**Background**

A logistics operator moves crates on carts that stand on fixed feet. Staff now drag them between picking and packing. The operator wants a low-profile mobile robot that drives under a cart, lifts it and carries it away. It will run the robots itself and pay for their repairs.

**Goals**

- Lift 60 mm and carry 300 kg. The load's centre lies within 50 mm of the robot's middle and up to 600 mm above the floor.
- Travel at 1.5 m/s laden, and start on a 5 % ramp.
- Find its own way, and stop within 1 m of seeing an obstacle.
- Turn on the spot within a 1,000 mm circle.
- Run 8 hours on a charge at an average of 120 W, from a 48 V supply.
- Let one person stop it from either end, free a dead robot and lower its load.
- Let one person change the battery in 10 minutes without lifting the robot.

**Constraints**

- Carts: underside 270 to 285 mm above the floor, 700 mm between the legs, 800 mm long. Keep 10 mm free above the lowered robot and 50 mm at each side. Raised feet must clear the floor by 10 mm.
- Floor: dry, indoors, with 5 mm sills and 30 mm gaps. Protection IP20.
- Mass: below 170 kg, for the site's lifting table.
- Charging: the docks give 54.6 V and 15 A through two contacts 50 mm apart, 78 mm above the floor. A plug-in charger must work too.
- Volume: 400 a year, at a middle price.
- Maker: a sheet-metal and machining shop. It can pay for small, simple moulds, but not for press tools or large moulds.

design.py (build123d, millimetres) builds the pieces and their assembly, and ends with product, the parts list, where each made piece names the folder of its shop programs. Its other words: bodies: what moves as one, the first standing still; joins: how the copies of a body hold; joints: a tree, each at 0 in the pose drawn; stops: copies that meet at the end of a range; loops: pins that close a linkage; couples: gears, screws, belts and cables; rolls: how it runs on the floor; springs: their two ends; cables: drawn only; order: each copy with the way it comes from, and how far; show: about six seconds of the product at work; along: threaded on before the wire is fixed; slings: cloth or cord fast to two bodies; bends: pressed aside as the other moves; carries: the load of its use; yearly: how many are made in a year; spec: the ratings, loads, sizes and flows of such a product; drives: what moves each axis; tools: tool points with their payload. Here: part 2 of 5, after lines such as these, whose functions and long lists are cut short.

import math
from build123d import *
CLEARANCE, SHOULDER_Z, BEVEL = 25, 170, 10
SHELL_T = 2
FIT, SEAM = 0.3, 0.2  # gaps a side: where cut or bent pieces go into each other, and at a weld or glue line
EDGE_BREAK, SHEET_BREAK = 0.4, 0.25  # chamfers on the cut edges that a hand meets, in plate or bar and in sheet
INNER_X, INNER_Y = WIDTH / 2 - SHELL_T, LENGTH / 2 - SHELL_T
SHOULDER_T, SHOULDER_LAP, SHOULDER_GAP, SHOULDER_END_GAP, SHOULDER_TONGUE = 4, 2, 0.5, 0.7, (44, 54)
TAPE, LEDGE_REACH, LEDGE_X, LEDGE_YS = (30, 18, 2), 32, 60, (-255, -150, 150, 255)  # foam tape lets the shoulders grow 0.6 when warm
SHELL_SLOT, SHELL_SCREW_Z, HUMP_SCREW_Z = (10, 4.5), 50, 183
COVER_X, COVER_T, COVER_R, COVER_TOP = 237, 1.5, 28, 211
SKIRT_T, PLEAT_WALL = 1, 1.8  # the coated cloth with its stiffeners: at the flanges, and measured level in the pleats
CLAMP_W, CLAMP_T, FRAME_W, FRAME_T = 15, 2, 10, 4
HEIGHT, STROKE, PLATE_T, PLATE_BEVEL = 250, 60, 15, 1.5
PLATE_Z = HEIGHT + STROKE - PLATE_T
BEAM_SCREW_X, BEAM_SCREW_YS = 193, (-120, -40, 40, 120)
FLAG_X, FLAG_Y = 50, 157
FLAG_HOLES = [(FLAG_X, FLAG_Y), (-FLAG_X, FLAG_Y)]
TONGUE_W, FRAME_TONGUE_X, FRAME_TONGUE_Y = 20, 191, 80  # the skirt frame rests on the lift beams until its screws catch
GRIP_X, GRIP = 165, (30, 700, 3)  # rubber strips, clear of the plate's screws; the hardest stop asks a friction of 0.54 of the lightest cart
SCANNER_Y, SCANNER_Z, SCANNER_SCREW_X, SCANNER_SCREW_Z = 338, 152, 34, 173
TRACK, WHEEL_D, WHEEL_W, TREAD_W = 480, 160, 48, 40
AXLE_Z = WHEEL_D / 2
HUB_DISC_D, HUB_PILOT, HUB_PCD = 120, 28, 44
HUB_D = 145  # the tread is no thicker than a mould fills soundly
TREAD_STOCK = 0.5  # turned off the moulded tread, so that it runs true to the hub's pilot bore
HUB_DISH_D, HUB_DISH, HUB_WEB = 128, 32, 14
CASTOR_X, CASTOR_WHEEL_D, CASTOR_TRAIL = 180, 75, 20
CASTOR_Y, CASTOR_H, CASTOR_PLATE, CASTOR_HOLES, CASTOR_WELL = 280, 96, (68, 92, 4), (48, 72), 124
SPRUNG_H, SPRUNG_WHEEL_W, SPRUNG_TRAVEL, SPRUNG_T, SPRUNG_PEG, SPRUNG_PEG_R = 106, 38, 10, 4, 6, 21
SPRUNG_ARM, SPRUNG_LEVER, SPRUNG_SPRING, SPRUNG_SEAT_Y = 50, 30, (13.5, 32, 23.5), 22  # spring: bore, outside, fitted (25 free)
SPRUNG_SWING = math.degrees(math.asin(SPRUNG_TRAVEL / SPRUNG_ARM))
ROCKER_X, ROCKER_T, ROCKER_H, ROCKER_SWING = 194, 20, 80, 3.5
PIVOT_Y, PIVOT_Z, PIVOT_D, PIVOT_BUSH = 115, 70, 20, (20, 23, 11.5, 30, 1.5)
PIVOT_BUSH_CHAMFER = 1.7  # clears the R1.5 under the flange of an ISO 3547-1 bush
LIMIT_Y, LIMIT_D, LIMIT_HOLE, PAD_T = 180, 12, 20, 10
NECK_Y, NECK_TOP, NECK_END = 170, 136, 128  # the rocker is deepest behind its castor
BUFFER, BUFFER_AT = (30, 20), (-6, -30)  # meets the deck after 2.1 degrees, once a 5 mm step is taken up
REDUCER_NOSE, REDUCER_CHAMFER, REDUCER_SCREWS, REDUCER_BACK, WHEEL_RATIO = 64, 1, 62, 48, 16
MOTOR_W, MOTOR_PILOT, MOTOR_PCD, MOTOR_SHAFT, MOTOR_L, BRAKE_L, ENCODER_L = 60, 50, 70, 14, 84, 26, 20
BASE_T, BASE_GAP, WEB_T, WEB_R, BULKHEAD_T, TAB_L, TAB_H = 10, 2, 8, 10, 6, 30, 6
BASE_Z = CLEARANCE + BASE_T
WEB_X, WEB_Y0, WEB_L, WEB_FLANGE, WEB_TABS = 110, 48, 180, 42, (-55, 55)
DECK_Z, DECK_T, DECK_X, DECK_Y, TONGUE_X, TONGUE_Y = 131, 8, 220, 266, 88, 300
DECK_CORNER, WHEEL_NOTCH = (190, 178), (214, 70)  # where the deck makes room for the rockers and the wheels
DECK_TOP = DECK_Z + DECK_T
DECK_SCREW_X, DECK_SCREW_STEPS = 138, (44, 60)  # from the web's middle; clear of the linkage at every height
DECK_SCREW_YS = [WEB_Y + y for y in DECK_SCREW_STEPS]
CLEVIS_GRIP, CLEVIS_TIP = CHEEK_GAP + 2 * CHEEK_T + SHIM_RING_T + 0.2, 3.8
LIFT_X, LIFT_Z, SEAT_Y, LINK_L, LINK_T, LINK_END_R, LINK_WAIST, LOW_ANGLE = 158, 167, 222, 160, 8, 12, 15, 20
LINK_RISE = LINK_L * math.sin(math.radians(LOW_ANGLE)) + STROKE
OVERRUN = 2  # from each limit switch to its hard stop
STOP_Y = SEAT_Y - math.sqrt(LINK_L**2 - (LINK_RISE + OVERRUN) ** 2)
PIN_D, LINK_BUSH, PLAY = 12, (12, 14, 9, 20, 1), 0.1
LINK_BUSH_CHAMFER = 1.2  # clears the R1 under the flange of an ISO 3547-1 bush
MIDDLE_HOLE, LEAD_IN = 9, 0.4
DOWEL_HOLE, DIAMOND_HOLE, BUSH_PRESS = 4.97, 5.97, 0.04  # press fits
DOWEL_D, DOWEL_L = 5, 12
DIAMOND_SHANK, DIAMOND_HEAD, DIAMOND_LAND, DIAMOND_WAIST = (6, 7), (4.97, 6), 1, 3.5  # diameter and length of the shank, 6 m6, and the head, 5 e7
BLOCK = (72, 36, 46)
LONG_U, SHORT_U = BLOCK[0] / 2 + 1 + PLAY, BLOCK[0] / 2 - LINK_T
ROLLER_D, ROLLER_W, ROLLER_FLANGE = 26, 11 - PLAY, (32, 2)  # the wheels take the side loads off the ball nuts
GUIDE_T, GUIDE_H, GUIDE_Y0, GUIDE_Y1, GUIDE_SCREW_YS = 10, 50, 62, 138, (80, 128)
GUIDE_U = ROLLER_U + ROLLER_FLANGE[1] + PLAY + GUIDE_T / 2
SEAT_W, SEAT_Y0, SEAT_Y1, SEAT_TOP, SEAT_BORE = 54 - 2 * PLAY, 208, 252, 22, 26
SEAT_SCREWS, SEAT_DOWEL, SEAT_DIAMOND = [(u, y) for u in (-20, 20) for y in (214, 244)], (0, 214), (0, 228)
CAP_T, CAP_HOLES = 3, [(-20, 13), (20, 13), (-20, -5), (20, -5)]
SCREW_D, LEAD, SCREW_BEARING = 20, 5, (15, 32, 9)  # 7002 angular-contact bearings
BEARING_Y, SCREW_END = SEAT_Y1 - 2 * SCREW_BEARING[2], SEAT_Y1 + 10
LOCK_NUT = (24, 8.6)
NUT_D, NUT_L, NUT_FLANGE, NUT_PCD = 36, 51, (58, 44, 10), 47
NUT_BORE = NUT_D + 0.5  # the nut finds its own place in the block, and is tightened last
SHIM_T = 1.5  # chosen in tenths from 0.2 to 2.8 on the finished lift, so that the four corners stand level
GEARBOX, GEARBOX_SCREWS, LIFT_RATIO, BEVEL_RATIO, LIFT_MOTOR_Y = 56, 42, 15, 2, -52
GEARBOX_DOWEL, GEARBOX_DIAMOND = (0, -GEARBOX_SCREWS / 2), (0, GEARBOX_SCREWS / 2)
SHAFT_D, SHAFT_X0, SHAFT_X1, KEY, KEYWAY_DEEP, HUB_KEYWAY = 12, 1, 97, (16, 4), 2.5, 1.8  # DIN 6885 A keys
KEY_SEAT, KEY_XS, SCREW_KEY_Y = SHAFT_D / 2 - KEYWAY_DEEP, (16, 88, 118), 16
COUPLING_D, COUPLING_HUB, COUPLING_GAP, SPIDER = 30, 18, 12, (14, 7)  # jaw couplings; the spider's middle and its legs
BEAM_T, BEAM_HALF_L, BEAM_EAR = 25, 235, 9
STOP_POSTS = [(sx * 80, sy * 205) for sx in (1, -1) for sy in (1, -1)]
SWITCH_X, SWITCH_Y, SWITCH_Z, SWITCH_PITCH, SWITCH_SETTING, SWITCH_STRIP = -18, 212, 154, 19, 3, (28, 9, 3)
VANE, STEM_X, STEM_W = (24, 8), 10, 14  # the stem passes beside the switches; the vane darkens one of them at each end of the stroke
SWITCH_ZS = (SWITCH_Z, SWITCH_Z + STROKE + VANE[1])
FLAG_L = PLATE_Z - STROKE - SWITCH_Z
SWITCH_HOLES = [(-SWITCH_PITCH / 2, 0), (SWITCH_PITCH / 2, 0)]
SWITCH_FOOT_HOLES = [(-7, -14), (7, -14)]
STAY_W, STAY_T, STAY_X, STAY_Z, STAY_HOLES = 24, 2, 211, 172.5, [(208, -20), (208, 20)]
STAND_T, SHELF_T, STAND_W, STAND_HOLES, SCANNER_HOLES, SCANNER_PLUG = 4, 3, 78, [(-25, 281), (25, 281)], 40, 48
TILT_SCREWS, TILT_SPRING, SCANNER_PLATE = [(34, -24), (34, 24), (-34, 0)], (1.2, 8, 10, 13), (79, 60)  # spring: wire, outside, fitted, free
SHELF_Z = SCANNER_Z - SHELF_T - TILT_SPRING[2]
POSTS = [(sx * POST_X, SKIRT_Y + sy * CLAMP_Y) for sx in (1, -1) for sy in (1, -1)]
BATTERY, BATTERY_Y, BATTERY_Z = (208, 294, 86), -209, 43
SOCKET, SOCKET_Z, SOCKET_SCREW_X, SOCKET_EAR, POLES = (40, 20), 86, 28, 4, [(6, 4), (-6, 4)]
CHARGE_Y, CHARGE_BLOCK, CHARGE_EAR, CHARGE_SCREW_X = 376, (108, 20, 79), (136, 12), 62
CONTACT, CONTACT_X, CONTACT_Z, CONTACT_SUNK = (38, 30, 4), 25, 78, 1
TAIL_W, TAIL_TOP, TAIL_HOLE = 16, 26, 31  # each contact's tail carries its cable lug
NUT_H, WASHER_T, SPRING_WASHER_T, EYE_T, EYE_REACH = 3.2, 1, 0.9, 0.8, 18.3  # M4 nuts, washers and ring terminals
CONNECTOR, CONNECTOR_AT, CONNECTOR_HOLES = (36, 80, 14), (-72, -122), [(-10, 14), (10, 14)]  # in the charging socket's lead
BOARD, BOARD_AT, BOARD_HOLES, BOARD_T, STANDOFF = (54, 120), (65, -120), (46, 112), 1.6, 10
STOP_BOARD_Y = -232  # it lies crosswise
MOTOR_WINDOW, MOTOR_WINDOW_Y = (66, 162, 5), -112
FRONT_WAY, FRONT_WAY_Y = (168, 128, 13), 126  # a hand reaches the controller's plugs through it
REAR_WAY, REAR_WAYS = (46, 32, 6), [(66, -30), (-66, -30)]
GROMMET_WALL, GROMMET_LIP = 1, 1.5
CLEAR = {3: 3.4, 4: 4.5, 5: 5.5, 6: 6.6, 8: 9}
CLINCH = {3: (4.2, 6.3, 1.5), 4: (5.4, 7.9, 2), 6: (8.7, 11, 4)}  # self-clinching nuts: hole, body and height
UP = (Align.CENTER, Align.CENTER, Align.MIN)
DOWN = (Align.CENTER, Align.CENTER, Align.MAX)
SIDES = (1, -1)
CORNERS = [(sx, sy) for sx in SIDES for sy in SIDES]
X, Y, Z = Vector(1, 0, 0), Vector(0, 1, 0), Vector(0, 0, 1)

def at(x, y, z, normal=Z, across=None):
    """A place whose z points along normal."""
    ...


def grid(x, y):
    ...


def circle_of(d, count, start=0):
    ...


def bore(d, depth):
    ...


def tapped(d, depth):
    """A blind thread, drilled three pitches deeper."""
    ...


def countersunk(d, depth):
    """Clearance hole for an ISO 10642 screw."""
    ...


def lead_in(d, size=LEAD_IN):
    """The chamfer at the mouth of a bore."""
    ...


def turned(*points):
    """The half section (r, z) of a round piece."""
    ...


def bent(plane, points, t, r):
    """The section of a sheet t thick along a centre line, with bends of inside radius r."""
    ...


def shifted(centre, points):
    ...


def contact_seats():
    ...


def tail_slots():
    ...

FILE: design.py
def make_charge_block():
    """The insulator of the two charging contacts; its face is at z = 0, its foot at y = 0.
    It frames the sunk contacts and is larger than the shell's window, so a shell that is pushed in lands on acetal."""
    w, t, h = CHARGE_BLOCK
    with BuildPart() as block:
        with BuildSketch() as outline:
            Rectangle(w, h, align=(Align.CENTER, Align.MIN))
            Rectangle(*CHARGE_EAR, align=(Align.CENTER, Align.MIN))
            fillet(outline.vertices().filter_by(lambda v: abs(abs(v.X) - w / 2) < 0.1), 3.5)
        extrude(amount=-t)
        extrude(contact_seats(), amount=-CONTACT_SUNK - CONTACT[2], mode=Mode.SUBTRACT)
        extrude(tail_slots(), amount=-t, mode=Mode.SUBTRACT)
        with Locations(*[(s * CONTACT_X, CONTACT_Z - BASE_Z) for s in SIDES]):
            bore(CLEAR[4], t)
        with Locations(*[at(s * CHARGE_SCREW_X, CHARGE_EAR[1], -t / 2, Y) for s in SIDES]):
            bore(CLEAR[5], CHARGE_EAR[1])
    return block.part


def make_charge_contact():
    """A pad with a tail bent back through the block, so that the cable lug is clamped on copper with no plastic in the joint."""
    t = CONTACT[2]
    with BuildPart() as contact:
        with BuildSketch():
            RectangleRounded(*CONTACT[:2], 4)
        extrude(amount=-t)
        extrude(bent(Plane.YZ, [(0, -t / 2), (TAIL_TOP - t / 2, -t / 2), (TAIL_TOP - t / 2, -TAIL_HOLE - 7)], t, t), amount=TAIL_W / 2, both=True)
        countersunk(4, t)
        with Locations(at(0, TAIL_TOP, -TAIL_HOLE, Y)):
            bore(CLEAR[4], t)
    return contact.part


# ---------------------------------------------------------------- Running gear

def make_rocker_arm():
    """Drawn in y and z: the reducer's seat, the pivot, the travel stop and the neck over the front castor."""
    low, top, pad, half = AXLE_Z - ROCKER_H / 2, AXLE_Z + ROCKER_H / 2, CASTOR_H + PAD_T, ROCKER_H / 2 + 2
    end = CASTOR_Y + CASTOR_PLATE[1] / 2
    with BuildPart() as arm:
        with BuildSketch() as outline:
            Polygon(
                (-half, low), (half + 4, low), (70, low + 6), (198, low + 6), (216, pad), (end + 2, pad), (end + 2, NECK_END), (256, NECK_TOP),
                (212, NECK_TOP), (NECK_Y, top), (-half, top), align=None,
            )
            fillet(outline.vertices().filter_by(lambda v: v.X < 0 or NECK_Y - 1 < v.X < 220), 12)
            with Locations((0, AXLE_Z)):
                Circle(REDUCER_NOSE / 2, mode=Mode.SUBTRACT)
                with GridLocations(REDUCER_SCREWS, REDUCER_SCREWS, 2, 2):
                    Circle(CLEAR[6] / 2, mode=Mode.SUBTRACT)
            for y, d in ((PIVOT_Y, PIVOT_BUSH[1]), (LIMIT_Y, LIMIT_HOLE)):
                with Locations((y, PIVOT_Z)):
                    Circle(d / 2, mode=Mode.SUBTRACT)
        extrude(amount=ROCKER_T / 2, both=True)
        chamfer(arm.edges().filter_by(GeomType.CIRCLE).filter_by(lambda e: e.radius == REDUCER_NOSE / 2), REDUCER_CHAMFER)
        chamfer(arm.edges().filter_by(GeomType.CIRCLE).filter_by(lambda e: e.radius == PIVOT_BUSH[1] / 2), PIVOT_BUSH_CHAMFER)
        with Locations(*[at(CASTOR_Y + s * CASTOR_HOLES[1] / 2, pad, 0, -Y) for s in SIDES]):
            tapped(8, 14)
    return arm.part


def make_castor_pad():
    """Tapped on its inner side, and at either end for the buffer; the outer castor bolts pass through into the rocker."""
    with BuildPart() as pad:
        with BuildSketch():
            RectangleRounded(*CASTOR_PLATE[:2], 6)
            for x, y in grid(*CASTOR_HOLES):
                with Locations((x, y)):
                    Circle((CLEAR[8] if x > 0 else 8) / 2, mode=Mode.SUBTRACT)
            with Locations(*[(BUFFER_AT[0], s * BUFFER_AT[1]) for s in SIDES]):
                Circle(4, mode=Mode.SUBTRACT)
        extrude(amount=PAD_T)
    return pad.part


CIRCLIP = {12: (11.5, 1, 3.3, 1.8, 1.7, 3.4, 3.3), 20: (19, 1.2, 4, 2.6, 2, 4, 3.6)}  # DIN 471: groove, thickness, lug, back, plier hole, lug width, gap


def headed_pin(d):
    """A clevis pin from its head at z = 0 down to a circlip groove."""
    r, (groove, clip, *_), end = d / 2 - 0.015, CIRCLIP[d], -CLEVIS_GRIP
    with BuildPart() as pin:
        revolve(turned(
            (0, 4), (r + 2.5, 4), (r + 3, 3.5), (r + 3, 0), (r, 0), (r, end), (groove / 2, end), (groove / 2, end - clip - 0.1), (r, end - clip - 0.1),
            (r, end - CLEVIS_TIP + 0.8), (r - 0.8, end - CLEVIS_TIP), (0, end - CLEVIS_TIP),
        ))
    return pin.part


def make_pivot_pin():
    return headed_pin(PIVOT_D)


def make_limit_pin():
    return headed_pin(LIMIT_D)


def make_wheel_hub():
    """Its inner rim is at z = 0; it centres on the reducer's pilot."""
    r, dish, face, pilot = HUB_D / 2, HUB_DISH_D / 2, HUB_DISH + HUB_WEB, HUB_PILOT / 2
    with BuildPart() as hub:
        revolve(turned(
            (dish + 1, 0), (r, 0), (r, WHEEL_W), (HUB_DISC_D / 2 + 2, WHEEL_W), (HUB_DISC_D / 2, face), (pilot, face), (pilot, HUB_DISH + 1),
            (pilot + 1, HUB_DISH), (dish - 3, HUB_DISH), (dish, HUB_DISH - 3), (dish, 1),
        ))
        with Locations(*[(x, y, face) for x, y in circle_of(HUB_PCD, 6)]):
            bore(CLEAR[6], HUB_WEB)
            bore(11, 6)
        chamfer(hub.edges().filter_by_position(Axis.Z, face, face).filter_by(lambda e: e.radius <= pilot), EDGE_BREAK)
    return hub.part


def tyre_as_moulded():
    r, side = WHEEL_D / 2 + TREAD_STOCK, (WHEEL_W - TREAD_W) / 2
    with BuildPart() as tyre:
        revolve(turned((HUB_D / 2, 0), (HUB_D / 2 + 2, 0), (r, side), (r, WHEEL_W - side), (HUB_D / 2 + 2, WHEEL_W), (HUB_D / 2, WHEEL_W)))
        fillet(tyre.edges().filter_by(GeomType.CIRCLE).group_by(SortBy.RADIUS)[-1], 2)
    return tyre.part


def make_tyre():
    with BuildPart() as tyre:
        add(tyre_as_moulded())
        Cylinder(WHEEL_D / 2, WHEEL_W, align=UP, mode=Mode.INTERSECT)
    return tyre.part


# ---------------------------------------------------------------- Lift

def on_corners(points):
    """Points (u, y) of one lift corner, repeated at all four."""
    return [(sx * LIFT_X + sy * u, sy * y) for sx, sy in CORNERS for u, y in points]


def under_gearboxes(points):
    """Points of one gearbox's foot, repeated at all three."""
    return [p for x in (0, LIFT_X, -LIFT_X) for p in shifted((x, 0), points)]


DECK_SCREWS = [(sx * DECK_SCREW_X, sy * y) for sx, sy in CORNERS for y in DECK_SCREW_YS]
GEARBOX_FEET = under_gearboxes(grid(GEARBOX_SCREWS, GEARBOX_SCREWS))
SEAT_DOWELS, GEARBOX_DOWELS = on_corners([SEAT_DOWEL]), under_gearboxes([GEARBOX_DOWEL])
DIAMOND_PINS = on_corners([SEAT_DIAMOND]) + under_gearboxes([GEARBOX_DIAMOND])
GUIDE_FEET = on_corners([(e * GUIDE_U, y) for e in SIDES for y in GUIDE_SCREW_YS])
STAND_SCREWS = [(x, s * y) for s in SIDES for x, y in STAND_HOLES]
STAY_SCREWS = [(s * x, y) for s in SIDES for x, y in STAY_HOLES]
SWITCH_SCREWS = [(SWITCH_X + y, SWITCH_Y - x) for x, y in SWITCH_FOOT_HOLES]
CONNECTOR_SCREWS = shifted(CONNECTOR_AT, CONNECTOR_HOLES)
BOARD_FEET = shifted(BOARD_AT, grid(*BOARD_HOLES)) + shifted((0, STOP_BOARD_Y), grid(*BOARD_HOLES[::-1]))


def make_lift_deck():
    """Faced on both sides. Gearboxes, seats and tracks stand on its one flat top, and all their pin holes are reamed in one jig.
    Each gearbox and seat is located by one round dowel and clocked by a diamond pin."""
    with BuildPart() as deck:
        with BuildSketch() as outline:
            Rectangle(2 * DECK_X, 2 * DECK_CORNER[1])
            Rectangle(2 * DECK_CORNER[0], 2 * DECK_Y)
            Rectangle(2 * TONGUE_X, 2 * TONGUE_Y)
            fillet(outline.vertices(), 8)
            with GridLocations(2 * WHEEL_NOTCH[0] + WHEEL_W, 0, 2, 1):
                RectangleRounded(WHEEL_W, 2 * WHEEL_NOTCH[1], 4, mode=Mode.SUBTRACT)
            for window, spots in ((FRONT_WAY, [(0, FRONT_WAY_Y)]), (REAR_WAY, REAR_WAYS), (MOTOR_WINDOW, [(0, MOTOR_WINDOW_Y)])):
                with Locations(*spots):
                    RectangleRounded(*window, mode=Mode.SUBTRACT)
            for d, holes in (
                (3, BOARD_FEET), (4, STAND_SCREWS + STAY_SCREWS + SWITCH_SCREWS + CONNECTOR_SCREWS), (5, GEARBOX_FEET),
                (DOWEL_D, SEAT_DOWELS), (DOWEL_HOLE, GEARBOX_DOWELS), (DIAMOND_HOLE, DIAMOND_PINS),
            ):
                with Locations(*holes):
                    Circle(d / 2, mode=Mode.SUBTRACT)
        extrude(amount=DECK_T)
        with Locations(*[(x, y, DECK_T) for x, y in DECK_SCREWS]):
            countersunk(6, DECK_T)
        for d, holes in ((6, on_corners(SEAT_SCREWS) + STOP_POSTS + POSTS), (5, GUIDE_FEET)):
            with Locations(*[at(x, y, 0, -Z) for x, y in holes]):
                countersunk(d, DECK_T)
    return deck.part


def make_nut_block():
    """Bored along y for the ball nut; the links' shoulder screws go into its ends."""
    w, l, h = BLOCK
    with BuildPart() as block:
        with BuildSketch(Plane.XZ) as outline:
            Rectangle(w, h)
            chamfer(outline.vertices(), 6)
            Circle(NUT_BORE / 2, mode=Mode.SUBTRACT)
            with Locations(*circle_of(NUT_PCD, 4, 45)):
                Circle(3, mode=Mode.SUBTRACT)
        extrude(amount=l / 2, both=True)
        chamfer(block.edges().filter_by(GeomType.CIRCLE).group_by(SortBy.RADIUS)[-1].sort_by(Axis.Y)[0], 1)
        with Locations(at(w / 2, 0, 0, X)):
            bore(10, w)
    return block.part


def make_nut_shim():
    """A horseshoe that drops in over the nut and its slackened screws; a hook lifts it out again."""
    d, flats, _ = NUT_FLANGE
    gap = NUT_PCD * math.sqrt(0.5) + CLEAR[6]
    with BuildPart() as shim:
        with BuildSketch():
            with Locations((0, -flats / 2)):
                RectangleRounded(d, flats + 10, 3, align=(Align.CENTER, Align.MIN))
            with Locations((0, -gap / 2)):
                RectangleRounded(gap, 2 * gap, 3, mode=Mode.SUBTRACT)
            with Locations((0, flats / 2 + 4)):
                Circle(2.5, mode=Mode.SUBTRACT)
        extrude(amount=SHIM_T)
    return shim.part


def make_lower_seat():
    """Holds the screw's bearing pair and the short links' pivots, so the thrust closes within it."""
    foot, y0, y1 = DECK_TOP - LIFT_Z, SEAT_Y0 - SEAT_Y, SEAT_Y1 - SEAT_Y
    with BuildPart() as seat:
        with BuildSketch(Plane.XZ.offset(-y0)) as outline:
            with Locations((0, foot)):
                Rectangle(SEAT_W, SEAT_TOP - foot, align=(Align.CENTER, Align.MIN))
            chamfer(outline.vertices().group_by(Axis.Y)[-1], 4)
            Circle(SEAT_BORE / 2, mode=Mode.SUBTRACT)
        extrude(amount=y0 - y1)
        with Locations(at(0, y1, 0, Y)):
            bore(SCREW_BEARING[1], 2 * SCREW_BEARING[2])
        chamfer(seat.edges().filter_by(GeomType.CIRCLE).sort_by(Axis.Y)[-1], 0.5)
        with Locations(*[at(u, y1, z, Y) for u, z in CAP_HOLES]):
            tapped(4, 8)
        with Locations(at(SEAT_W / 2, 0, 0, X)):
            bore(10, SEAT_W)
        with Locations(*[at(u, y - SEAT_Y, foot, -Z) for u, y in SEAT_SCREWS]):
            tapped(6, 10)
        for (u, y), d in ((SEAT_DOWEL, DOWEL_HOLE), (SEAT_DIAMOND, DOWEL_D)):
            with Locations(at(u, y - SEAT_Y, foot, -Z)):
                bore(d, 8)
    return seat.part


def make_bearing_cap():
    with BuildPart() as cap:
        with BuildSketch():
            with Locations((0, 1)):
                RectangleRounded(SEAT_W - 2, 38, 4)
            Circle(SCREW_BEARING[1] / 2 - 2, mode=Mode.SUBTRACT)
            with Locations(*CAP_HOLES):
                Circle(CLEAR[4] / 2, mode=Mode.SUBTRACT)
        extrude(amount=CAP_T)
    return cap.part


def make_long_link():
    """Both kinds of link are cut from bright flat bar, 8 h11, which keeps 0.2 to 0.5 of end play at their pins."""
    with BuildPart() as link:
        with BuildSketch():
            with Locations((0, 0), (LINK_L, 0)):
                Circle(LINK_END_R)
            slope = math.asin((LINK_WAIST - LINK_END_R) / (LINK_L / 2))
            dx, dy = math.sin(slope), math.cos(slope)
            upper = [(-LINK_END_R * dx, LINK_END_R * dy), (LINK_L / 2, LINK_WAIST / dy), (LINK_L + LINK_END_R * dx, LINK_END_R * dy)]
            Polygon(*[(x, -y) for x, y in upper], *upper[::-1], align=None)
            with Locations((0, 0), (LINK_L, 0)):
                Circle(LINK_BUSH[1] / 2, mode=Mode.SUBTRACT)
            with Locations((LINK_L / 2, 0)):
                Circle(MIDDLE_HOLE / 2, mode=Mode.SUBTRACT)
        extrude(amount=LINK_T)
        with Locations(at(0, 0, 0, -Z), at(LINK_L, 0, 0, -Z)):
            lead_in(LINK_BUSH[1], LINK_BUSH_CHAMFER)
        with Locations(at(LINK_L / 2, 0, 0, -Z)):
            lead_in(MIDDLE_HOLE)
    return link.part


def make_short_link():
    with BuildPart() as link:
        with BuildSketch():
            with Locations((LINK_L / 4, 0)):
                SlotCenterToCenter(LINK_L / 2, 2 * LINK_END_R)
            with Locations((0, 0), (LINK_L / 2, 0)):
                Circle(LINK_BUSH[1] / 2, mode=Mode.SUBTRACT)
        extrude(amount=LINK_T)
        with Locations(at(0, 0, 0, -Z), (LINK_L / 2, 0, LINK_T)):
            lead_in(LINK_BUSH[1], LINK_BUSH_CHAMFER)
    return link.part


def make_middle_pin():
    """The short links turn between its collar and the long links, which are bolted against its shoulders."""
    r, spigot, collar, end = PIN_D / 2 - 0.015, MIDDLE_HOLE / 2 - 0.01, SHORT_U - PLAY, LONG_U + LINK_T - 0.5
    half = [(8, collar), (r, collar), (r, LONG_U), (spigot, LONG_U), (spigot, end - 0.5), (spigot - 0.5, end), (0, end)]
    with BuildPart() as pin:
        revolve(turned(*[(x, -z) for x, z in half[::-1]], *half))
        with Locations(*[at(0, 0, s * end, s * Z) for s in SIDES]):
            tapped(5, 14)
    return pin.part


PIN_GROOVE = LONG_U + LINK_T + FIT


def make_upper_pin():
    r, (groove, clip, *_) = PIN_D / 2 - 0.015, CIRCLIP[PIN_D]
    half = [
        (r, PIN_GROOVE), (groove / 2, PIN_GROOVE), (groove / 2, PIN_GROOVE + clip + 0.1), (r, PIN_GROOVE + clip + 0.1), (r, PIN_GROOVE + 3.3),
        (r - 0.5, PIN_GROOVE + 3.8), (0, PIN_GROOVE + 3.8),
    ]
    with BuildPart() as pin:
        revolve(turned(*[(x, -z) for x, z in half[::-1]], *half))
    return pin.part


def make_guide_wheel():
    """Its flange, at z = 0, runs on the inner face of the track."""
    r, hole, (flange, t) = ROLLER_D / 2 - 0.025, PIN_D / 2, ROLLER_FLANGE
    with BuildPart() as wheel:
        revolve(turned(
            (hole + 0.5, 0), (flange / 2 - 0.5, 0), (flange / 2, 0.5), (flange / 2, t), (r, t), (r, ROLLER_W - 1), (r - 1, ROLLER_W), (hole + 0.5, ROLLER_W),
            (hole, ROLLER_W - 0.5), (hole, 0.5),
        ))
    return wheel.part


def make_guide_track():
    """A fork drawn in y and z about the screw's axis. It holds a guide wheel down and up, and its root is the lift's upper stop."""
    foot = DECK_TOP - LIFT_Z
    with BuildPart() as track:
        with BuildSketch():
            with Locations((GUIDE_Y0, foot)):
                Rectangle(GUIDE_Y1 - GUIDE_Y0, GUIDE_H, align=Align.MIN)
            with Locations((GUIDE_Y0, 0)):
                SlotCenterToCenter(2 * (STOP_Y - GUIDE_Y0), ROLLER_D, mode=Mode.SUBTRACT)
        extrude(amount=GUIDE_T / 2, both=True)
        with Locations(*[at(y, foot, 0, -Y) for y in GUIDE_SCREW_YS]):
            tapped(5, 10)
    return track.part


BEAM_PIN_Z, TONGUE_SEAT = LIFT_Z + LINK_RISE - PLATE_Z, SKIRT_T + FRAME_T + 0.5


def tongue_seats():
    """Pockets in a lift beam's ear for the skirt frame's tongues."""
    with BuildSketch() as seats:
        with Locations(*[(FRAME_TONGUE_X - LIFT_X - FIT, s * FRAME_TONGUE_Y) for s in SIDES]):
            RectangleRounded(24, TONGUE_W + 2 * FIT, 4.3, align=(Align.MIN, Align.CENTER))
    return seats.sketch


def make_lift_beam():
    """The upper seat of two link pairs; its top is at z = 0, its screw ear toward +x."""
    w, reach = BLOCK[0] - 2 * FIT, BEAM_SCREW_YS[-1] + 10
    with BuildPart() as beam:
        with BuildSketch():
            RectangleRounded(w, 2 * BEAM_HALF_L, 2)
            Polygon((w / 2 - 1, -reach - 4), (w / 2 + BEAM_EAR, -reach + 2), (w / 2 + BEAM_EAR, reach - 2), (w / 2 - 1, reach + 4), align=None)
            with GridLocations(0, 115, 1, 3):
                SlotOverall(95, 26, rotation=90, mode=Mode.SUBTRACT)
            with Locations(*[(DECK_SCREW_X - LIFT_X + 9, s * sum(DECK_SCREW_YS) / 2) for s in SIDES]):  # the deck screws and their driver pass here
                RectangleRounded(w / 2, 32, 5, align=(Align.MAX, Align.CENTER), mode=Mode.SUBTRACT)
            with Locations(*[(BEAM_SCREW_X - LIFT_X, y) for y in BEAM_SCREW_YS]):
                Circle(3, mode=Mode.SUBTRACT)
        extrude(amount=-BEAM_T)
        extrude(tongue_seats(), amount=-TONGUE_SEAT, mode=Mode.SUBTRACT)
        with Locations(*[at(w / 2, s * SEAT_Y, BEAM_PIN_Z, X) for s in SIDES]):
            bore(PIN_D, w)
            lead_in(PIN_D)
    return beam.part


def keyway(*places):
    """Cuts seats for keys; at each place z points out of the shaft and x along it."""
    for place in places:
        with BuildSketch(Plane(place).offset(KEY_SEAT), mode=Mode.PRIVATE) as slot:
            SlotOverall(*KEY)
        extrude(slot.sketch, amount=KEY[1], mode=Mode.SUBTRACT)


def make_cross_shaft():
    with BuildPart() as shaft:
        with Locations((0, 0, SHAFT_X0)):
            Cylinder(SHAFT_D / 2 - 0.01, SHAFT_X1 - SHAFT_X0, align=UP)
        chamfer(shaft.edges().filter_by(GeomType.CIRCLE), 0.5)
        keyway(*[at(0, 0, x, X, Z) for x in KEY_XS[:2]])
    return shaft.part


def keyed_bore(length):
    """A bore along z with its keyway toward +x."""
    Cylinder(SHAFT_D / 2, length, mode=Mode.SUBTRACT)
    Box(SHAFT_D / 2 + HUB_KEYWAY, KEY[1], length, align=(Align.MIN, Align.CENTER, Align.CENTER), mode=Mode.SUBTRACT)


def make_stop_post():
    with BuildPart() as post:
        Cylinder(10, HEIGHT - OVERRUN - PLATE_T - DECK_TOP, align=UP)
        chamfer(post.edges().filter_by(GeomType.CIRCLE), 1)
        with Locations(at(0, 0, 0, -Z)):
            tapped(6, 14)
    return post.part


def make_cover_post():
    """Its step carries the shoulder, its top the upper cover."""
    step, top = SHOULDER_Z + BEVEL - SHOULDER_T - DECK_TOP, COVER_TOP - DECK_TOP
    with BuildPart() as post:
        revolve(turned((0, 0), (8.5, 0), (9, 0.5), (9, step), (5, step), (5, top - 0.5), (4.5, top), (0, top)))
        with Locations(at(0, 0, 0, -Z)):
            tapped(6, 14)
        with Locations((0, 0, top)):
            tapped(4, 10)
    return post.part


def make_switch_bracket():
    """Each switch is set in its slots, to trip with the plate at the end of its stroke."""
    with BuildPart() as bracket:
        extrude(bent(Plane.YZ, [(-21, 1), (1, 1), (1, SWITCH_ZS[1] + 6 - DECK_TOP)], SHELL_T, SHELL_T), amount=15, both=True)
        with Locations(*[(x, y, SHELL_T) for x, y in SWITCH_FOOT_HOLES]):
            bore(CLEAR[4], SHELL_T)
        with BuildSketch(Plane.XZ):
            with Locations(*[(0, z - DECK_TOP) for z in SWITCH_ZS]), Locations(*SWITCH_HOLES):
                SlotCenterToCenter(SWITCH_SETTING, CLEAR[3], rotation=90)
        extrude(amount=-SHELL_T, mode=Mode.SUBTRACT)
    return bracket.part


def make_switch_strip():
    """The nut of a limit switch's two screws."""
    with BuildPart() as strip:
        with BuildSketch():
            RectangleRounded(*SWITCH_STRIP[:2], 2)
            with Locations(*SWITCH_HOLES):
                Circle(1.5, mode=Mode.SUBTRACT)
        extrude(amount=SWITCH_STRIP[2])
    return strip.part


def make_switch_flag():
    """Hangs from the plate's underside at z = 0; its vane travels between the two limit switches."""
    t, half, left, right = SHELL_T, FLAG_X + 10, STEM_X - STEM_W / 2, STEM_X + STEM_W / 2
    with BuildPart() as flag:
        extrude(bent(Plane.YZ.offset(STEM_X), [(FLAG_Y, -t / 2), (SWITCH_Y, -t / 2), (SWITCH_Y, -FLAG_L)], t, t), amount=STEM_W / 2, both=True)
        with Locations((right, SWITCH_Y, -FLAG_L)):
            Box(VANE[0], t, VANE[1], align=(Align.MAX, Align.CENTER, Align.MIN))
        with BuildSketch():
            Polygon(
                (half, FLAG_Y - 10), (half, FLAG_Y + 10), (right, SWITCH_Y - 12), (left, SWITCH_Y - 12), (-half, FLAG_Y + 10), (-half, FLAG_Y - 10), align=None,
            )
        extrude(amount=-t)
        with Locations(*FLAG_HOLES):
            bore(CLINCH[6][0], t)
    return flag.part


def make_hump_stay():
    """Reaches from the deck over the wheel to the shell's hump screw. It slides out to meet the shell, and its foot is tightened last."""
    t, over, (screw_x, screw_y) = STAY_T, STAY_Z - DECK_TOP + STAY_T / 2, STAY_HOLES[1]
    heel = screw_x - 12
    line = [(heel, t / 2), (STAY_X, t / 2), (STAY_X, over), (INNER_X - t / 2, over), (INNER_X - t / 2, HUMP_SCREW_Z + 7 - DECK_TOP)]
    with BuildPart() as stay:
        extrude(bent(Plane.XZ, line, t, t), amount=STAY_W / 2, both=True)
        with BuildSketch():
            with Locations((heel, 0)):
                Rectangle(8, 2 * screw_y, align=(Align.MIN, Align.CENTER))
                with GridLocations(0, 2 * screw_y, 1, 2):
                    Rectangle(17.5, 12, align=(Align.MIN, Align.CENTER))
            with Locations(*STAY_HOLES):
                SlotCenterToCenter(2, CLEAR[4], mode=Mode.SUBTRACT)
        extrude(amount=t)
        with Locations(at(INNER_X, 0, HUMP_SCREW_Z - DECK_TOP, X)):
            bore(CLINCH[4][0], t)
    return stay.part


def make_scanner_stand():
    t = STAND_T
    with BuildPart() as stand:
        extrude(bent(Plane.YZ, [(-28, t / 2), (-t / 2, t / 2), (-t / 2, COVER_TOP - 3 - DECK_TOP)], t, t), amount=STAND_W / 2, both=True)
        with Locations(*[(x, y - TONGUE_Y, t) for x, y in STAND_HOLES]):
            bore(CLEAR[4], t)
        with Locations(at(0, 0, SCANNER_SCREW_Z - DECK_TOP, Y)):
            bore(18, t)
            with GridLocations(2 * SCANNER_SCREW_X, 0, 2, 1):
                bore(4, t)
    return stand.part


def make_scanner_bracket():
    """Its upright slots set the scanner's height; the shelf's top is at z = 0."""
    t, z, y = SHELF_T, SCANNER_SCREW_Z - SHELF_Z, SCANNER_Y - TONGUE_Y
    with BuildPart() as bracket:
        extrude(bent(Plane.YZ, [(t / 2, z + 15), (t / 2, -t / 2), (y + SCANNER_PLATE[1] / 2, -t / 2)], t, t), amount=SCANNER_PLATE[0] / 2, both=True)
        with BuildSketch(Plane.XZ):
            with Locations((0, z)):
                Circle(9)
                with GridLocations(2 * SCANNER_SCREW_X, 0, 2, 1):
                    SlotOverall(7, CLEAR[4], rotation=90)
        extrude(amount=-t, mode=Mode.SUBTRACT)
        with Locations(*shifted((0, y), TILT_SCREWS)):
            bore(4, t)
    return bracket.part


def make_scanner_plate():
    """Three springs hold it up under three screws, which level the scan plane: two in pitch, 0.8 degrees a turn, and one in roll."""
    with BuildPart() as plate:
        with BuildSketch():
            RectangleRounded(*SCANNER_PLATE, 3)
            with Locations(*TILT_SCREWS):
                Circle(CLEAR[4] / 2, mode=Mode.SUBTRACT)
            with GridLocations(SCANNER_HOLES, 0, 2, 1):
                Circle(CLEAR[3] / 2, mode=Mode.SUBTRACT)
        extrude(amount=-SHELF_T)
    return plate.part


def make_tilt_spring():
    """Presses with 50 N."""
    wire, outside, fitted, _ = TILT_SPRING
    with BuildPart() as spring:
        Cylinder(outside / 2, fitted, align=UP)
        Hole(outside / 2 - wire)
    return spring.part

# ---------------------------------------------------------------- Bought parts

def make_screw(standard, d, length):
    """ISO 4762 cap, ISO 7380 button or ISO 10642 countersunk screw, with its socket."""
    r, tip, cap = d / 2, 0.1 * d, {3: 5.5, 4: 7, 5: 8.5, 6: 10, 8: 13}[d] / 2
    head, top, key = {
        "ISO4762": ([(r, 0), (cap, 0), (cap, 0.9 * d), (cap - tip, d)], d, 0.8 * d),
        "ISO7380": ([(r, 0), (0.95 * d, 0), (0.95 * d, 0.1 * d), (0.75 * d, 0.37 * d), (0.42 * d, 0.55 * d)], 0.55 * d, 0.62 * d),
        "ISO10642": ([(r, -0.62 * d), (1.12 * d, 0)], 0, 0.62 * d),
    }[standard]
    with BuildPart() as screw:
        revolve(turned((0, -length), (r - tip, -length), (r, tip - length), *head, (0, top)))
        with BuildSketch(Plane.XY.offset(top)):
            RegularPolygon(key / 2, 6, major_radius=False)
        extrude(amount=-0.4 * d, mode=Mode.SUBTRACT)
    return screw.part


def make_ring(inside, outside, height, flats=False):
    """A washer, spacer, round nut or hexagon nut standing on z = 0."""
    with BuildPart() as ring:
        with BuildSketch():
            RegularPolygon(outside / 2, 6, major_radius=False) if flats else Circle(outside / 2)
            Circle(inside / 2, mode=Mode.SUBTRACT)
        extrude(amount=height)
    return ring.part


def make_rod(d, length):
    with BuildPart() as rod:
        Cylinder(d / 2, length, align=UP)
        chamfer(rod.edges().filter_by(GeomType.CIRCLE), 0.1 * d)
    return rod.part


def make_diamond_pin():
    """Pressed in flush from below, with its two lands along x, square to the line to its dowel. Their holes' distance may then be off by 0.07."""
    (shank, shank_l), (head, head_l) = DIAMOND_SHANK, DIAMOND_HEAD
    r, top = head / 2, shank_l + head_l
    with BuildPart() as pin:
        revolve(turned((0, 0), (shank / 2, 0), (shank / 2, shank_l - 1), (r, shank_l), (r, top - 1.5), (r - 0.8, top), (0, top)))
        with BuildSketch(Plane.XY.offset(shank_l)):
            Rectangle(shank, shank)
            half = [(r, DIAMOND_LAND / 2), (0, DIAMOND_WAIST / 2), (-r, DIAMOND_LAND / 2)]
            Polygon(*half, *[(-x, -y) for x, y in half], align=None, mode=Mode.SUBTRACT)
        extrude(amount=head_l, mode=Mode.SUBTRACT)
    return pin.part


def make_set_screw():
    with BuildPart() as screw:
        Cylinder(2.5, 8, align=DOWN)
        chamfer(screw.edges().group_by(Axis.Z)[0], 0.8)
        with BuildSketch():
            RegularPolygon(1.25, 6, major_radius=False)
        extrude(amount=-3, mode=Mode.SUBTRACT)
    return screw.part


def make_flange_bolt():
    """DIN 6921, M5 x 12."""
    with BuildPart() as bolt:
        revolve(turned((0, -12), (2, -12), (2.5, -11.5), (2.5, 0), (5.9, 0), (5.9, 1), (4, 1.9), (0, 1.9)))
        with BuildSketch():
            RegularPolygon(4, 6, major_radius=False)
        extrude(amount=5.4)
    return bolt.part


def make_buffer():
    d, h = BUFFER
    with BuildPart() as buffer:
        revolve(turned((0, -8), (3.2, -8), (4, -7.2), (4, 0), (d / 2, 0), (d / 2, h - 1), (d / 2 - 1, h), (0, h)))
    return buffer.part


def make_tape():
    with BuildPart() as tape:
        Box(*TAPE, align=(Align.CENTER, Align.MAX, Align.MIN))
    return tape.part


def make_grip_strip():
    with BuildPart() as strip:
        with BuildSketch():
            RectangleRounded(*GRIP[:2], 3)
        extrude(amount=GRIP[2])
        chamfer(strip.edges().group_by(Axis.Z)[-1], 1)
    return strip.part


def make_standoff():
    with BuildPart() as standoff:
        add(make_ring(3, 5.5, STANDOFF, flats=True))
        Cylinder(1.5, 3, align=UP)
        Cylinder(1.5, 6, align=DOWN)
    return standoff.part


def make_clinch_nut(d):
    shank, body, height = CLINCH[d]
    with BuildPart() as nut:
        revolve(turned((d / 2, -0.9), (shank / 2, -0.9), (shank / 2, 0), (body / 2, 0), (body / 2, height), (d / 2, height)))
    return nut.part


def make_edge_grommet(way, t):
    """A rubber channel round a cable way in a plate that lies from z = 0 to t."""
    with BuildPart() as grommet:
        for z, height, grow in ((-GROMMET_WALL, GROMMET_WALL, GROMMET_LIP), (0, t, 0), (t, GROMMET_WALL, GROMMET_LIP)):
            with BuildSketch(Plane.XY.offset(z)):
                for by, mode in ((grow, Mode.ADD), (-GROMMET_WALL, Mode.SUBTRACT)):
                    RectangleRounded(way[0] + 2 * by, way[1] + 2 * by, way[2] + by, mode=mode)
            extrude(amount=height)
    return grommet.part


def make_ring_terminal():
    """The wire leaves its sleeve along x."""
    with BuildPart() as terminal:
        with BuildSketch():
            Circle(4.25)
            Rectangle(9, 2.4, align=(Align.MIN, Align.CENTER))
            Circle(2.15, mode=Mode.SUBTRACT)
        extrude(amount=EYE_T)
        with Locations(at(EYE_REACH, 0, 2, X)):
            Cylinder(2.45, 10.5, align=DOWN)
    return terminal.part


def make_bush(inside, seat, length, flange, wall):
    outside = seat + BUSH_PRESS
    with BuildPart() as bush:
        revolve(turned(
            (inside / 2, wall), (flange / 2, wall), (flange / 2, 0), (outside / 2, 0), (outside / 2, wall - length + 0.6), (outside / 2 - 0.2, wall - length),
            (inside / 2, wall - length),
        ))
    return bush.part


def make_circlip(d):
    groove, t, lug, back, hole, wide, gap = CIRCLIP[d]
    inner, across = groove / 2, (gap + wide) / 2
    with BuildPart() as clip:
        with BuildSketch() as flat:
            with Locations((0, 0.2 * back)):
                Circle(inner + 0.8 * back)
            with Locations((-across, -0.6 * inner), (across, -0.6 * inner)):
                Rectangle(wide, inner + lug, align=(Align.CENTER, Align.MAX))
            Circle(inner + lug, mode=Mode.INTERSECT)
            Circle(inner, mode=Mode.SUBTRACT)
            Rectangle(gap, inner + 2 * lug, align=(Align.CENTER, Align.MAX), mode=Mode.SUBTRACT)
            fillet(flat.vertices(), 0.15 * back)
            with Locations(*[(s * across, -math.sqrt((inner + lug - hole) ** 2 - across**2)) for s in SIDES]):
                Circle(hole / 2, mode=Mode.SUBTRACT)
        extrude(amount=t)
    return clip.part


def make_shoulder_screw(length):
    """ISO 7379, 12 mm shoulder on M10; the shoulder's length is toleranced upward."""
    r, top = PIN_D / 2 - 0.015, length + 2 * PLAY
    with BuildPart() as screw:
        revolve(turned((0, -16), (4, -16), (5, -15), (5, -3), (4, -3), (4, 0), (r, 0), (r, top), (9, top), (9, top + 7), (8, top + 8), (0, top + 8)))
        with BuildSketch(Plane.XY.offset(top + 8)):
            RegularPolygon(3, 6, major_radius=False)
        extrude(amount=-5, mode=Mode.SUBTRACT)
    return screw.part


def make_key():
    with BuildPart() as key:
        with BuildSketch():
            SlotOverall(*KEY)
        extrude(amount=KEY[1])
        chamfer(key.edges().filter_by(Plane.XY), 0.2)
    return key.part


def motor_section():
    with BuildSketch() as section:
        Rectangle(MOTOR_W, MOTOR_W)
        with GridLocations(MOTOR_W, MOTOR_W, 2, 2):
            RectangleRounded(21, 21, 4, mode=Mode.SUBTRACT)
    return section.sketch


def make_motor_stator():
    """60 mm servo; its face is at z = 0, its sockets toward -x."""
    with BuildPart() as stator:
        extrude(motor_section(), amount=-MOTOR_L)
        with BuildSketch():
            RectangleRounded(MOTOR_W, MOTOR_W, 4)
            with Locations(*circle_of(MOTOR_PCD, 4, 45)):
                Circle(CLEAR[5] / 2, mode=Mode.SUBTRACT)
        extrude(amount=-7)
        Cylinder(MOTOR_PILOT / 2, 3, align=UP)
        with Locations((-MOTOR_W / 2, 0, 20 - MOTOR_L)):
            Box(28, 18, 16)
        Hole(MOTOR_SHAFT / 2 + 0.05)
        with Locations((0, 0, -14)):
            bore(31, MOTOR_L - 24)
    return stator.part


def make_motor_rotor():
    with BuildPart() as rotor:
        r = MOTOR_SHAFT / 2
        revolve(turned(
            (0, 30), (r - 0.5, 30), (r, 29.5), (r, -14.2), (15, -14.2), (15, 10.2 - MOTOR_L), (r, 10.2 - MOTOR_L), (r, -MOTOR_L - BRAKE_L - 6),
            (0, -MOTOR_L - BRAKE_L - 6),
        ))
        with BuildSketch(Plane(at(0, 0, 18, X, Z))):  # 5 mm key
            SlotOverall(20, 5)
        extrude(amount=r + 2)
    return rotor.part


def make_motor_brake():
    with BuildPart() as brake:
        extrude(Plane.XY.offset(-MOTOR_L) * motor_section(), amount=-BRAKE_L)
        bore(MOTOR_SHAFT + 0.6, MOTOR_L + BRAKE_L)
    return brake.part


def make_motor_encoder():
    with BuildPart() as encoder:
        with Locations((0, 0, -MOTOR_L - BRAKE_L)):
            Cylinder(27, ENCODER_L, align=DOWN)
            fillet(encoder.edges().group_by(Axis.Z)[0], 3)
            bore(MOTOR_SHAFT + 1, 8)
        with Locations((-32, 0, -MOTOR_L - BRAKE_L - 9)):
            Box(24, 14, 14)
    return encoder.part


def motor_seat():
    """Pilot bore, screw holes and room for the input hub, below a face at z = 0."""
    bore(MOTOR_PILOT, 3.5)
    bore(26.2, 38)
    with Locations(*circle_of(MOTOR_PCD, 4, 45)):
        bore(5, 12)


REDUCER_FACE = TRACK / 2 - WHEEL_W / 2 + HUB_DISH - ROCKER_X


def make_wheel_reducer():
    """Its flange seats on the rocker at z = 0; the nose holds two taper roller bearings and a lip seal."""
    with BuildPart() as case:
        with BuildSketch():
            RectangleRounded(ROCKER_H, ROCKER_H, 8)
            with GridLocations(REDUCER_SCREWS, REDUCER_SCREWS, 2, 2):
                Circle(3, mode=Mode.SUBTRACT)
        extrude(amount=-12)
        Cylinder(36, REDUCER_BACK - 16, align=DOWN)
        Cylinder(REDUCER_NOSE / 2 - 0.015, REDUCER_FACE - 10, align=UP)
        chamfer(case.edges().group_by(Axis.Z)[-1], 1)
        with BuildSketch(Plane.XY.offset(-REDUCER_BACK)):
            RectangleRounded(MOTOR_W, MOTOR_W, 4)
        extrude(amount=16)
        with Locations((0, 0, REDUCER_FACE)):
            bore(40.1, REDUCER_FACE + 10)
        with Locations((0, 0, 6)):
            bore(48, 8.4)
        with Locations(at(0, 0, -REDUCER_BACK, -Z)):
            motor_seat()
    return case.part


def make_wheel_flange():
    face, pilot = REDUCER_FACE, HUB_PILOT / 2 - 0.015
    with BuildPart() as flange:
        revolve(turned(
            (0, -10), (13, -10), (13, -9), (20, -9), (20, -2.2), (23.5, -2.2), (23.5, 5.8), (20, 5.8), (20, face - 9.8), (28, face - 9.8), (28, face),
            (pilot, face), (pilot, face + HUB_WEB - 1), (pilot - 1, face + HUB_WEB), (0, face + HUB_WEB),
        ))
        with Locations(*[(x, y, face) for x, y in circle_of(HUB_PCD, 6)]):
            bore(6, 9.4)
    return flange.part


def make_input_hub():
    """A reducer's input, keyed to the motor's shaft; z = 0 is the motor's face."""
    with BuildPart() as hub:
        revolve(turned((MOTOR_SHAFT / 2, 5), (13, 5), (13, 37.8), (0, 37.8), (0, 30), (MOTOR_SHAFT / 2, 30)))
        Box(MOTOR_SHAFT / 2 + 2.3, 5, 30, align=(Align.MIN, Align.CENTER, Align.MIN), mode=Mode.SUBTRACT)
    return hub.part


def gearbox_cube():
    with BuildPart() as cube:
        Box(GEARBOX, GEARBOX, GEARBOX)
        chamfer(cube.edges().filter_by(Axis.Z), 2)
        with Locations(*[(x, y, GEARBOX / 2) for x, y in grid(GEARBOX_SCREWS, GEARBOX_SCREWS)]):
            bore(CLEAR[5], GEARBOX)
            bore(9.5, 3)
        with Locations(*[at(x, y, -GEARBOX / 2, -Z) for x, y in (GEARBOX_DOWEL, GEARBOX_DIAMOND)]):
            bore(DOWEL_D, 7)
            lead_in(DOWEL_D)
    return cube.part


def make_lift_reducer():
    """Hypoid reducer: the motor comes from -y, the hollow output runs along x."""
    with BuildPart() as case:
        add(gearbox_cube())
        with Locations(at(0, -GEARBOX / 2, 0, -Y)):
            Cylinder(22, 6, align=UP)
        with BuildSketch(Plane.XZ.offset(-LIFT_MOTOR_Y)):
            RectangleRounded(MOTOR_W, MOTOR_W, 4)
        extrude(amount=-18)
        with Locations(at(0, LIFT_MOTOR_Y, 0, -Y)):
            motor_seat()
        with Locations(at(0, 0, 0, X)):
            Cylinder(11.05, GEARBOX, mode=Mode.SUBTRACT)
            Cylinder(14, 20.4, mode=Mode.SUBTRACT)
    return case.part


def make_hollow_output():
    """A reducer's hollow output along z, with its wheel in the middle."""
    with BuildPart() as output:
        Cylinder(11, GEARBOX + 4)
        Cylinder(13.7, 20)
        keyed_bore(GEARBOX + 4)
    return output.part


def make_bevel_reducer():
    """Spiral bevel gearbox: the input comes from -x, the hollow output runs along y."""
    with BuildPart() as case:
        add(gearbox_cube())
        with Locations(at(0, 0, 0, Y)):
            Cylinder(11.05, GEARBOX, mode=Mode.SUBTRACT)
            Cylinder(14, 20.4, mode=Mode.SUBTRACT)
        with Locations(at(-GEARBOX / 2, 0, 0, -X)):
            bore(SHAFT_D + 0.1, GEARBOX / 2)
        with Locations(at(-20.2, 0, 0, -X)):
            bore(19, 8)
    return case.part


def make_bevel_input():
    with BuildPart() as shaft:
        r, tip, end = SHAFT_D / 2 - 0.01, SHAFT_X1 + COUPLING_GAP, LIFT_X - 14.2
        revolve(turned((0, tip), (r - 0.5, tip), (r, tip + 0.5), (r, LIFT_X - 20), (9, LIFT_X - 20), (7, end), (0, end)))
        keyway(at(0, 0, KEY_XS[2], X, Z))
    return shaft.part


def spider_outline():
    middle, leg = SPIDER
    with BuildSketch() as outline:
        Circle(middle / 2)
        Rectangle(COUPLING_D + 2, leg)
        Rectangle(leg, COUPLING_D + 2)
    return outline.sketch


def make_coupling_hub():
    """One half of a jaw coupling, whose middle is at z = 0."""
    r, face = COUPLING_D / 2, COUPLING_GAP / 2
    with BuildPart() as hub:
        with BuildSketch(Plane.XY.offset(face)):
            with Locations((r / 2, r / 2), (-r / 2, -r / 2)):
                Rectangle(r, r)
            Circle(r, mode=Mode.INTERSECT)
            add(spider_outline(), mode=Mode.SUBTRACT)
        extrude(amount=1 - COUPLING_GAP)
        with Locations((0, 0, face + COUPLING_HUB / 2)):
            Cylinder(r, COUPLING_HUB)
            keyed_bore(COUPLING_HUB)
        with Locations((0, 0, face + COUPLING_HUB)):
            lead_in(SHAFT_D)
        with Locations(at(0, r, face + COUPLING_HUB / 2, Y)):
            bore(5, r)
    return hub.part


def make_coupling_spider():
    with BuildPart() as spider:
        extrude(spider_outline(), amount=COUPLING_GAP / 2 - 0.5, both=True)
        Cylinder(COUPLING_D / 2, COUPLING_GAP, mode=Mode.INTERSECT)
        Hole(4)
    return spider.part


def make_ball_screw():
    """Along z from the robot's middle: keyed drive end, ball track, bearing journal, M15 x 1 for the lock nut."""
    drive, r, journal, start = SHAFT_D / 2 - 0.01, SCREW_D / 2, SCREW_BEARING[0] / 2, GEARBOX / 2 + 3
    with BuildPart() as screw:
        revolve(turned(
            (0, 1), (drive - 0.5, 1), (drive, 1.5), (drive, start), (r - 1, start), (r, start + 1), (r, BEARING_Y), (journal, BEARING_Y),
            (journal, SCREW_END - 0.5), (journal - 0.5, SCREW_END), (0, SCREW_END),
        ))
        keyway(at(0, 0, SCREW_KEY_Y, X, Z))
    return screw.part


def make_ball_nut():
    d, flats, t = NUT_FLANGE
    with BuildPart() as nut:
        with BuildSketch():
            Circle(d / 2)
            Rectangle(d, flats, mode=Mode.INTERSECT)
            with Locations(*circle_of(NUT_PCD, 4, 45), *circle_of(NUT_PCD, 2)):
                Circle(CLEAR[6] / 2, mode=Mode.SUBTRACT)
        extrude(amount=-t)
        Cylinder(NUT_D / 2 - 0.015, NUT_L - t, align=UP)
        chamfer(nut.edges().group_by(Axis.Z)[-1], 0.8)
        Hole(SCREW_D / 2 + 0.05)
    return nut.part


def make_lock_nut():
    """Slotted, with a nylon ring in its crown."""
    (d, h), hole = LOCK_NUT, SCREW_BEARING[0] / 2
    with BuildPart() as nut:
        revolve(turned((hole, 0), (d / 2 - 1.5, 0), (d / 2, 1), (d / 2, h - 2), (d / 2 - 2, h), (hole, h)))
        with PolarLocations(d / 2, 4):
            Box(3, 4, 2 * h, mode=Mode.SUBTRACT)
    return nut.part


def make_castor_plate():
    with BuildPart() as plate:
        with BuildSketch():
            RectangleRounded(*CASTOR_PLATE[:2], 6)
            with Locations(*grid(*CASTOR_HOLES)):
                Circle(CLEAR[8] / 2, mode=Mode.SUBTRACT)
        extrude(amount=-CASTOR_PLATE[2])
        revolve(turned((0, -4), (28, -4), (28, -9), (8, -9), (8, -17.2), (12, -17.2), (12, -19.5), (0, -19.5)))
    return plate.part


CASTOR_AXLE = CASTOR_WHEEL_D / 2 - CASTOR_H


def make_castor_fork():
    with BuildPart() as fork:
        with BuildSketch(Plane.YZ) as leg:
            Polygon((-20, -12), (-CASTOR_TRAIL - 11, CASTOR_AXLE - 10), (11 - CASTOR_TRAIL, CASTOR_AXLE - 10), (20, -24), (20, -12), align=None)
            fillet(leg.vertices().group_by(Axis.Y)[0], 8)
        extrude(amount=19.5, both=True)
        with Locations((0, 0, -17)):
            Box(32, CASTOR_WELL, CASTOR_H, align=DOWN, mode=Mode.SUBTRACT)
        with Locations((0, 0, -9.1)):
            Cylinder(28, 7.9, align=DOWN)
            bore(16.1, 8)
        with Locations(at(0, -CASTOR_TRAIL, CASTOR_AXLE, X)):
            Cylinder(5, 44)
    return fork.part


def make_castor_wheel(width=30):
    with BuildPart() as wheel:
        Cylinder(CASTOR_WHEEL_D / 2, width)
        fillet(wheel.edges().filter_by(GeomType.CIRCLE), 5)
        with Locations(at(0, 0, width / 2), at(0, 0, -width / 2, -Z)):
            bore(50, 2)
        Cylinder(13, width + 1.6)
        Hole(5.05)
    return wheel.part


SPRUNG_PIVOT = (SPRUNG_ARM - CASTOR_TRAIL, CASTOR_WHEEL_D / 2 - SPRUNG_H)
SPRUNG_INSIDE = SPRUNG_WHEEL_W + 2


def make_rear_castor_fork():
    """Carries the swing arm's pin and its two stop pegs; the spring sits on a spigot on its front wall."""
    (y, z), wall, inside = SPRUNG_PIVOT, SPRUNG_SEAT_Y + SPRUNG_SPRING[2], SPRUNG_INSIDE + 2 * (SPRUNG_T + PLAY)
    with BuildPart() as fork:
        with BuildSketch(Plane.YZ) as leg:
            Polygon((0, -13), (0, -24), (y - 9, z - 10), (y + 10, z - 10), (wall + 5, z + 12), (wall + 5, -13), align=None)
            fillet(leg.vertices().group_by(Axis.Y)[0], 8)
        extrude(amount=inside / 2 + SPRUNG_T, both=True)
        with Locations((0, wall, -17), (0, wall + 5, z + 12)):
            Box(inside, CASTOR_WELL, SPRUNG_H, align=(Align.CENTER, Align.MAX, Align.MAX), mode=Mode.SUBTRACT)
        with Locations((0, 0, -9.1)):
            Cylinder(28, 7.9, align=DOWN)
            bore(16.1, 8)
        with Locations(at(0, y, z, X)):
            Cylinder(5, inside)
        with Locations(*[at(s * inside / 2, y, z + SPRUNG_PEG_R, s * X) for s in SIDES]):
            Cylinder(SPRUNG_PEG / 2, SPRUNG_T, align=DOWN)
        with Locations(at(0, wall, z + SPRUNG_LEVER, Y)):
            Cylinder(SPRUNG_SPRING[0] / 2 - PLAY, SPRUNG_SPRING[2] / 2, align=DOWN)
    return fork.part


def make_rear_castor_arm():
    """A bell crank about its pin at the origin: the wheel's axle lies behind it, the spring's seat above."""
    seat, top = SPRUNG_SEAT_Y - SPRUNG_PIVOT[0], SPRUNG_LEVER + SPRUNG_SPRING[1] / 2
    with BuildPart() as arm:
        with BuildSketch(Plane.YZ) as side:
            Polygon((-SPRUNG_ARM - 10, -10), (10, -10), (7, SPRUNG_LEVER), (seat, top), (seat - SPRUNG_T, top), (-SPRUNG_ARM - 10, 8), align=None)
            fillet(side.vertices().filter_by(lambda v: v.Y < SPRUNG_LEVER - 1), 8)
            Circle(5.05, mode=Mode.SUBTRACT)
            with BuildLine(mode=Mode.PRIVATE) as peg_way:
                CenterArc((0, 0), SPRUNG_PEG_R, 90, SPRUNG_SWING)
            SlotArc(peg_way.edge(), SPRUNG_PEG, mode=Mode.SUBTRACT)
        extrude(amount=SPRUNG_INSIDE / 2 + SPRUNG_T, both=True)
        Box(SPRUNG_INSIDE, 2 * CASTOR_WELL, 2 * SPRUNG_H, mode=Mode.SUBTRACT)
        with Locations((0, seat - SPRUNG_T / 2, SPRUNG_LEVER)):
            Box(SPRUNG_INSIDE, SPRUNG_T, SPRUNG_SPRING[1])
        with Locations(at(0, -SPRUNG_ARM, 0, X)):
            Cylinder(5, SPRUNG_INSIDE)
    return arm.part


def make_battery():
    w, l, h = BATTERY
    with BuildPart() as battery:
        Box(w, l, h, align=UP)
        fillet(battery.edges().filter_by(Axis.Z), 4)
        with Locations(at(0, l / 2, SOCKET_Z - BATTERY_Z, Y)):
            Box(SOCKET[0] + 0.4, SOCKET[1] + 0.4, 14, align=DOWN, mode=Mode.SUBTRACT)
        with Locations(*[at(x, l / 2, SOCKET_Z - BATTERY_Z + z, Y) for x, z in POLES]):
            bore(6, 26)
        with BuildSketch(Plane.XZ.offset(l / 2)):  # the recess leaves 40 mm for the fingers behind the handle
            with Locations((0, h / 2)):
                RectangleRounded(94, h - 14, 8)
        extrude(amount=-26, mode=Mode.SUBTRACT)
        extrude(bent(Plane.XY.offset(h / 2), [(-50, -l / 2), (-50, -l / 2 - 16), (50, -l / 2 - 16), (50, -l / 2)], 4, 4), amount=8, both=True)
    return battery.part


def make_battery_socket():
    """Blind-mate socket; its flange lies on the bulkhead at z = 0 and is the battery's end stop.
    Its back and its screws end flush with the bulkhead, 3 clear of the wheel encoders' plugs over the rockers' swing."""
    gap = -WEB_Y0 - BULKHEAD_T - BATTERY_Y - BATTERY[1] / 2
    with BuildPart() as socket:
        with BuildSketch():
            RectangleRounded(2 * SOCKET_SCREW_X + 12, SOCKET[1] + 8, 3)
        extrude(amount=gap)
        with BuildSketch(Plane.XY.offset(-BULKHEAD_T)):
            RectangleRounded(*SOCKET, 3)
        extrude(amount=BULKHEAD_T + gap + 12)
        chamfer(socket.edges().group_by(Axis.Z)[-1], 1.5)
        with Locations(*[(s * SOCKET_SCREW_X, 0, gap) for s in SIDES]):
            bore(CLEAR[4], gap)
            bore(8.5, gap - SOCKET_EAR)
        with Locations(*POLES):
            Hole(3)
    return socket.part
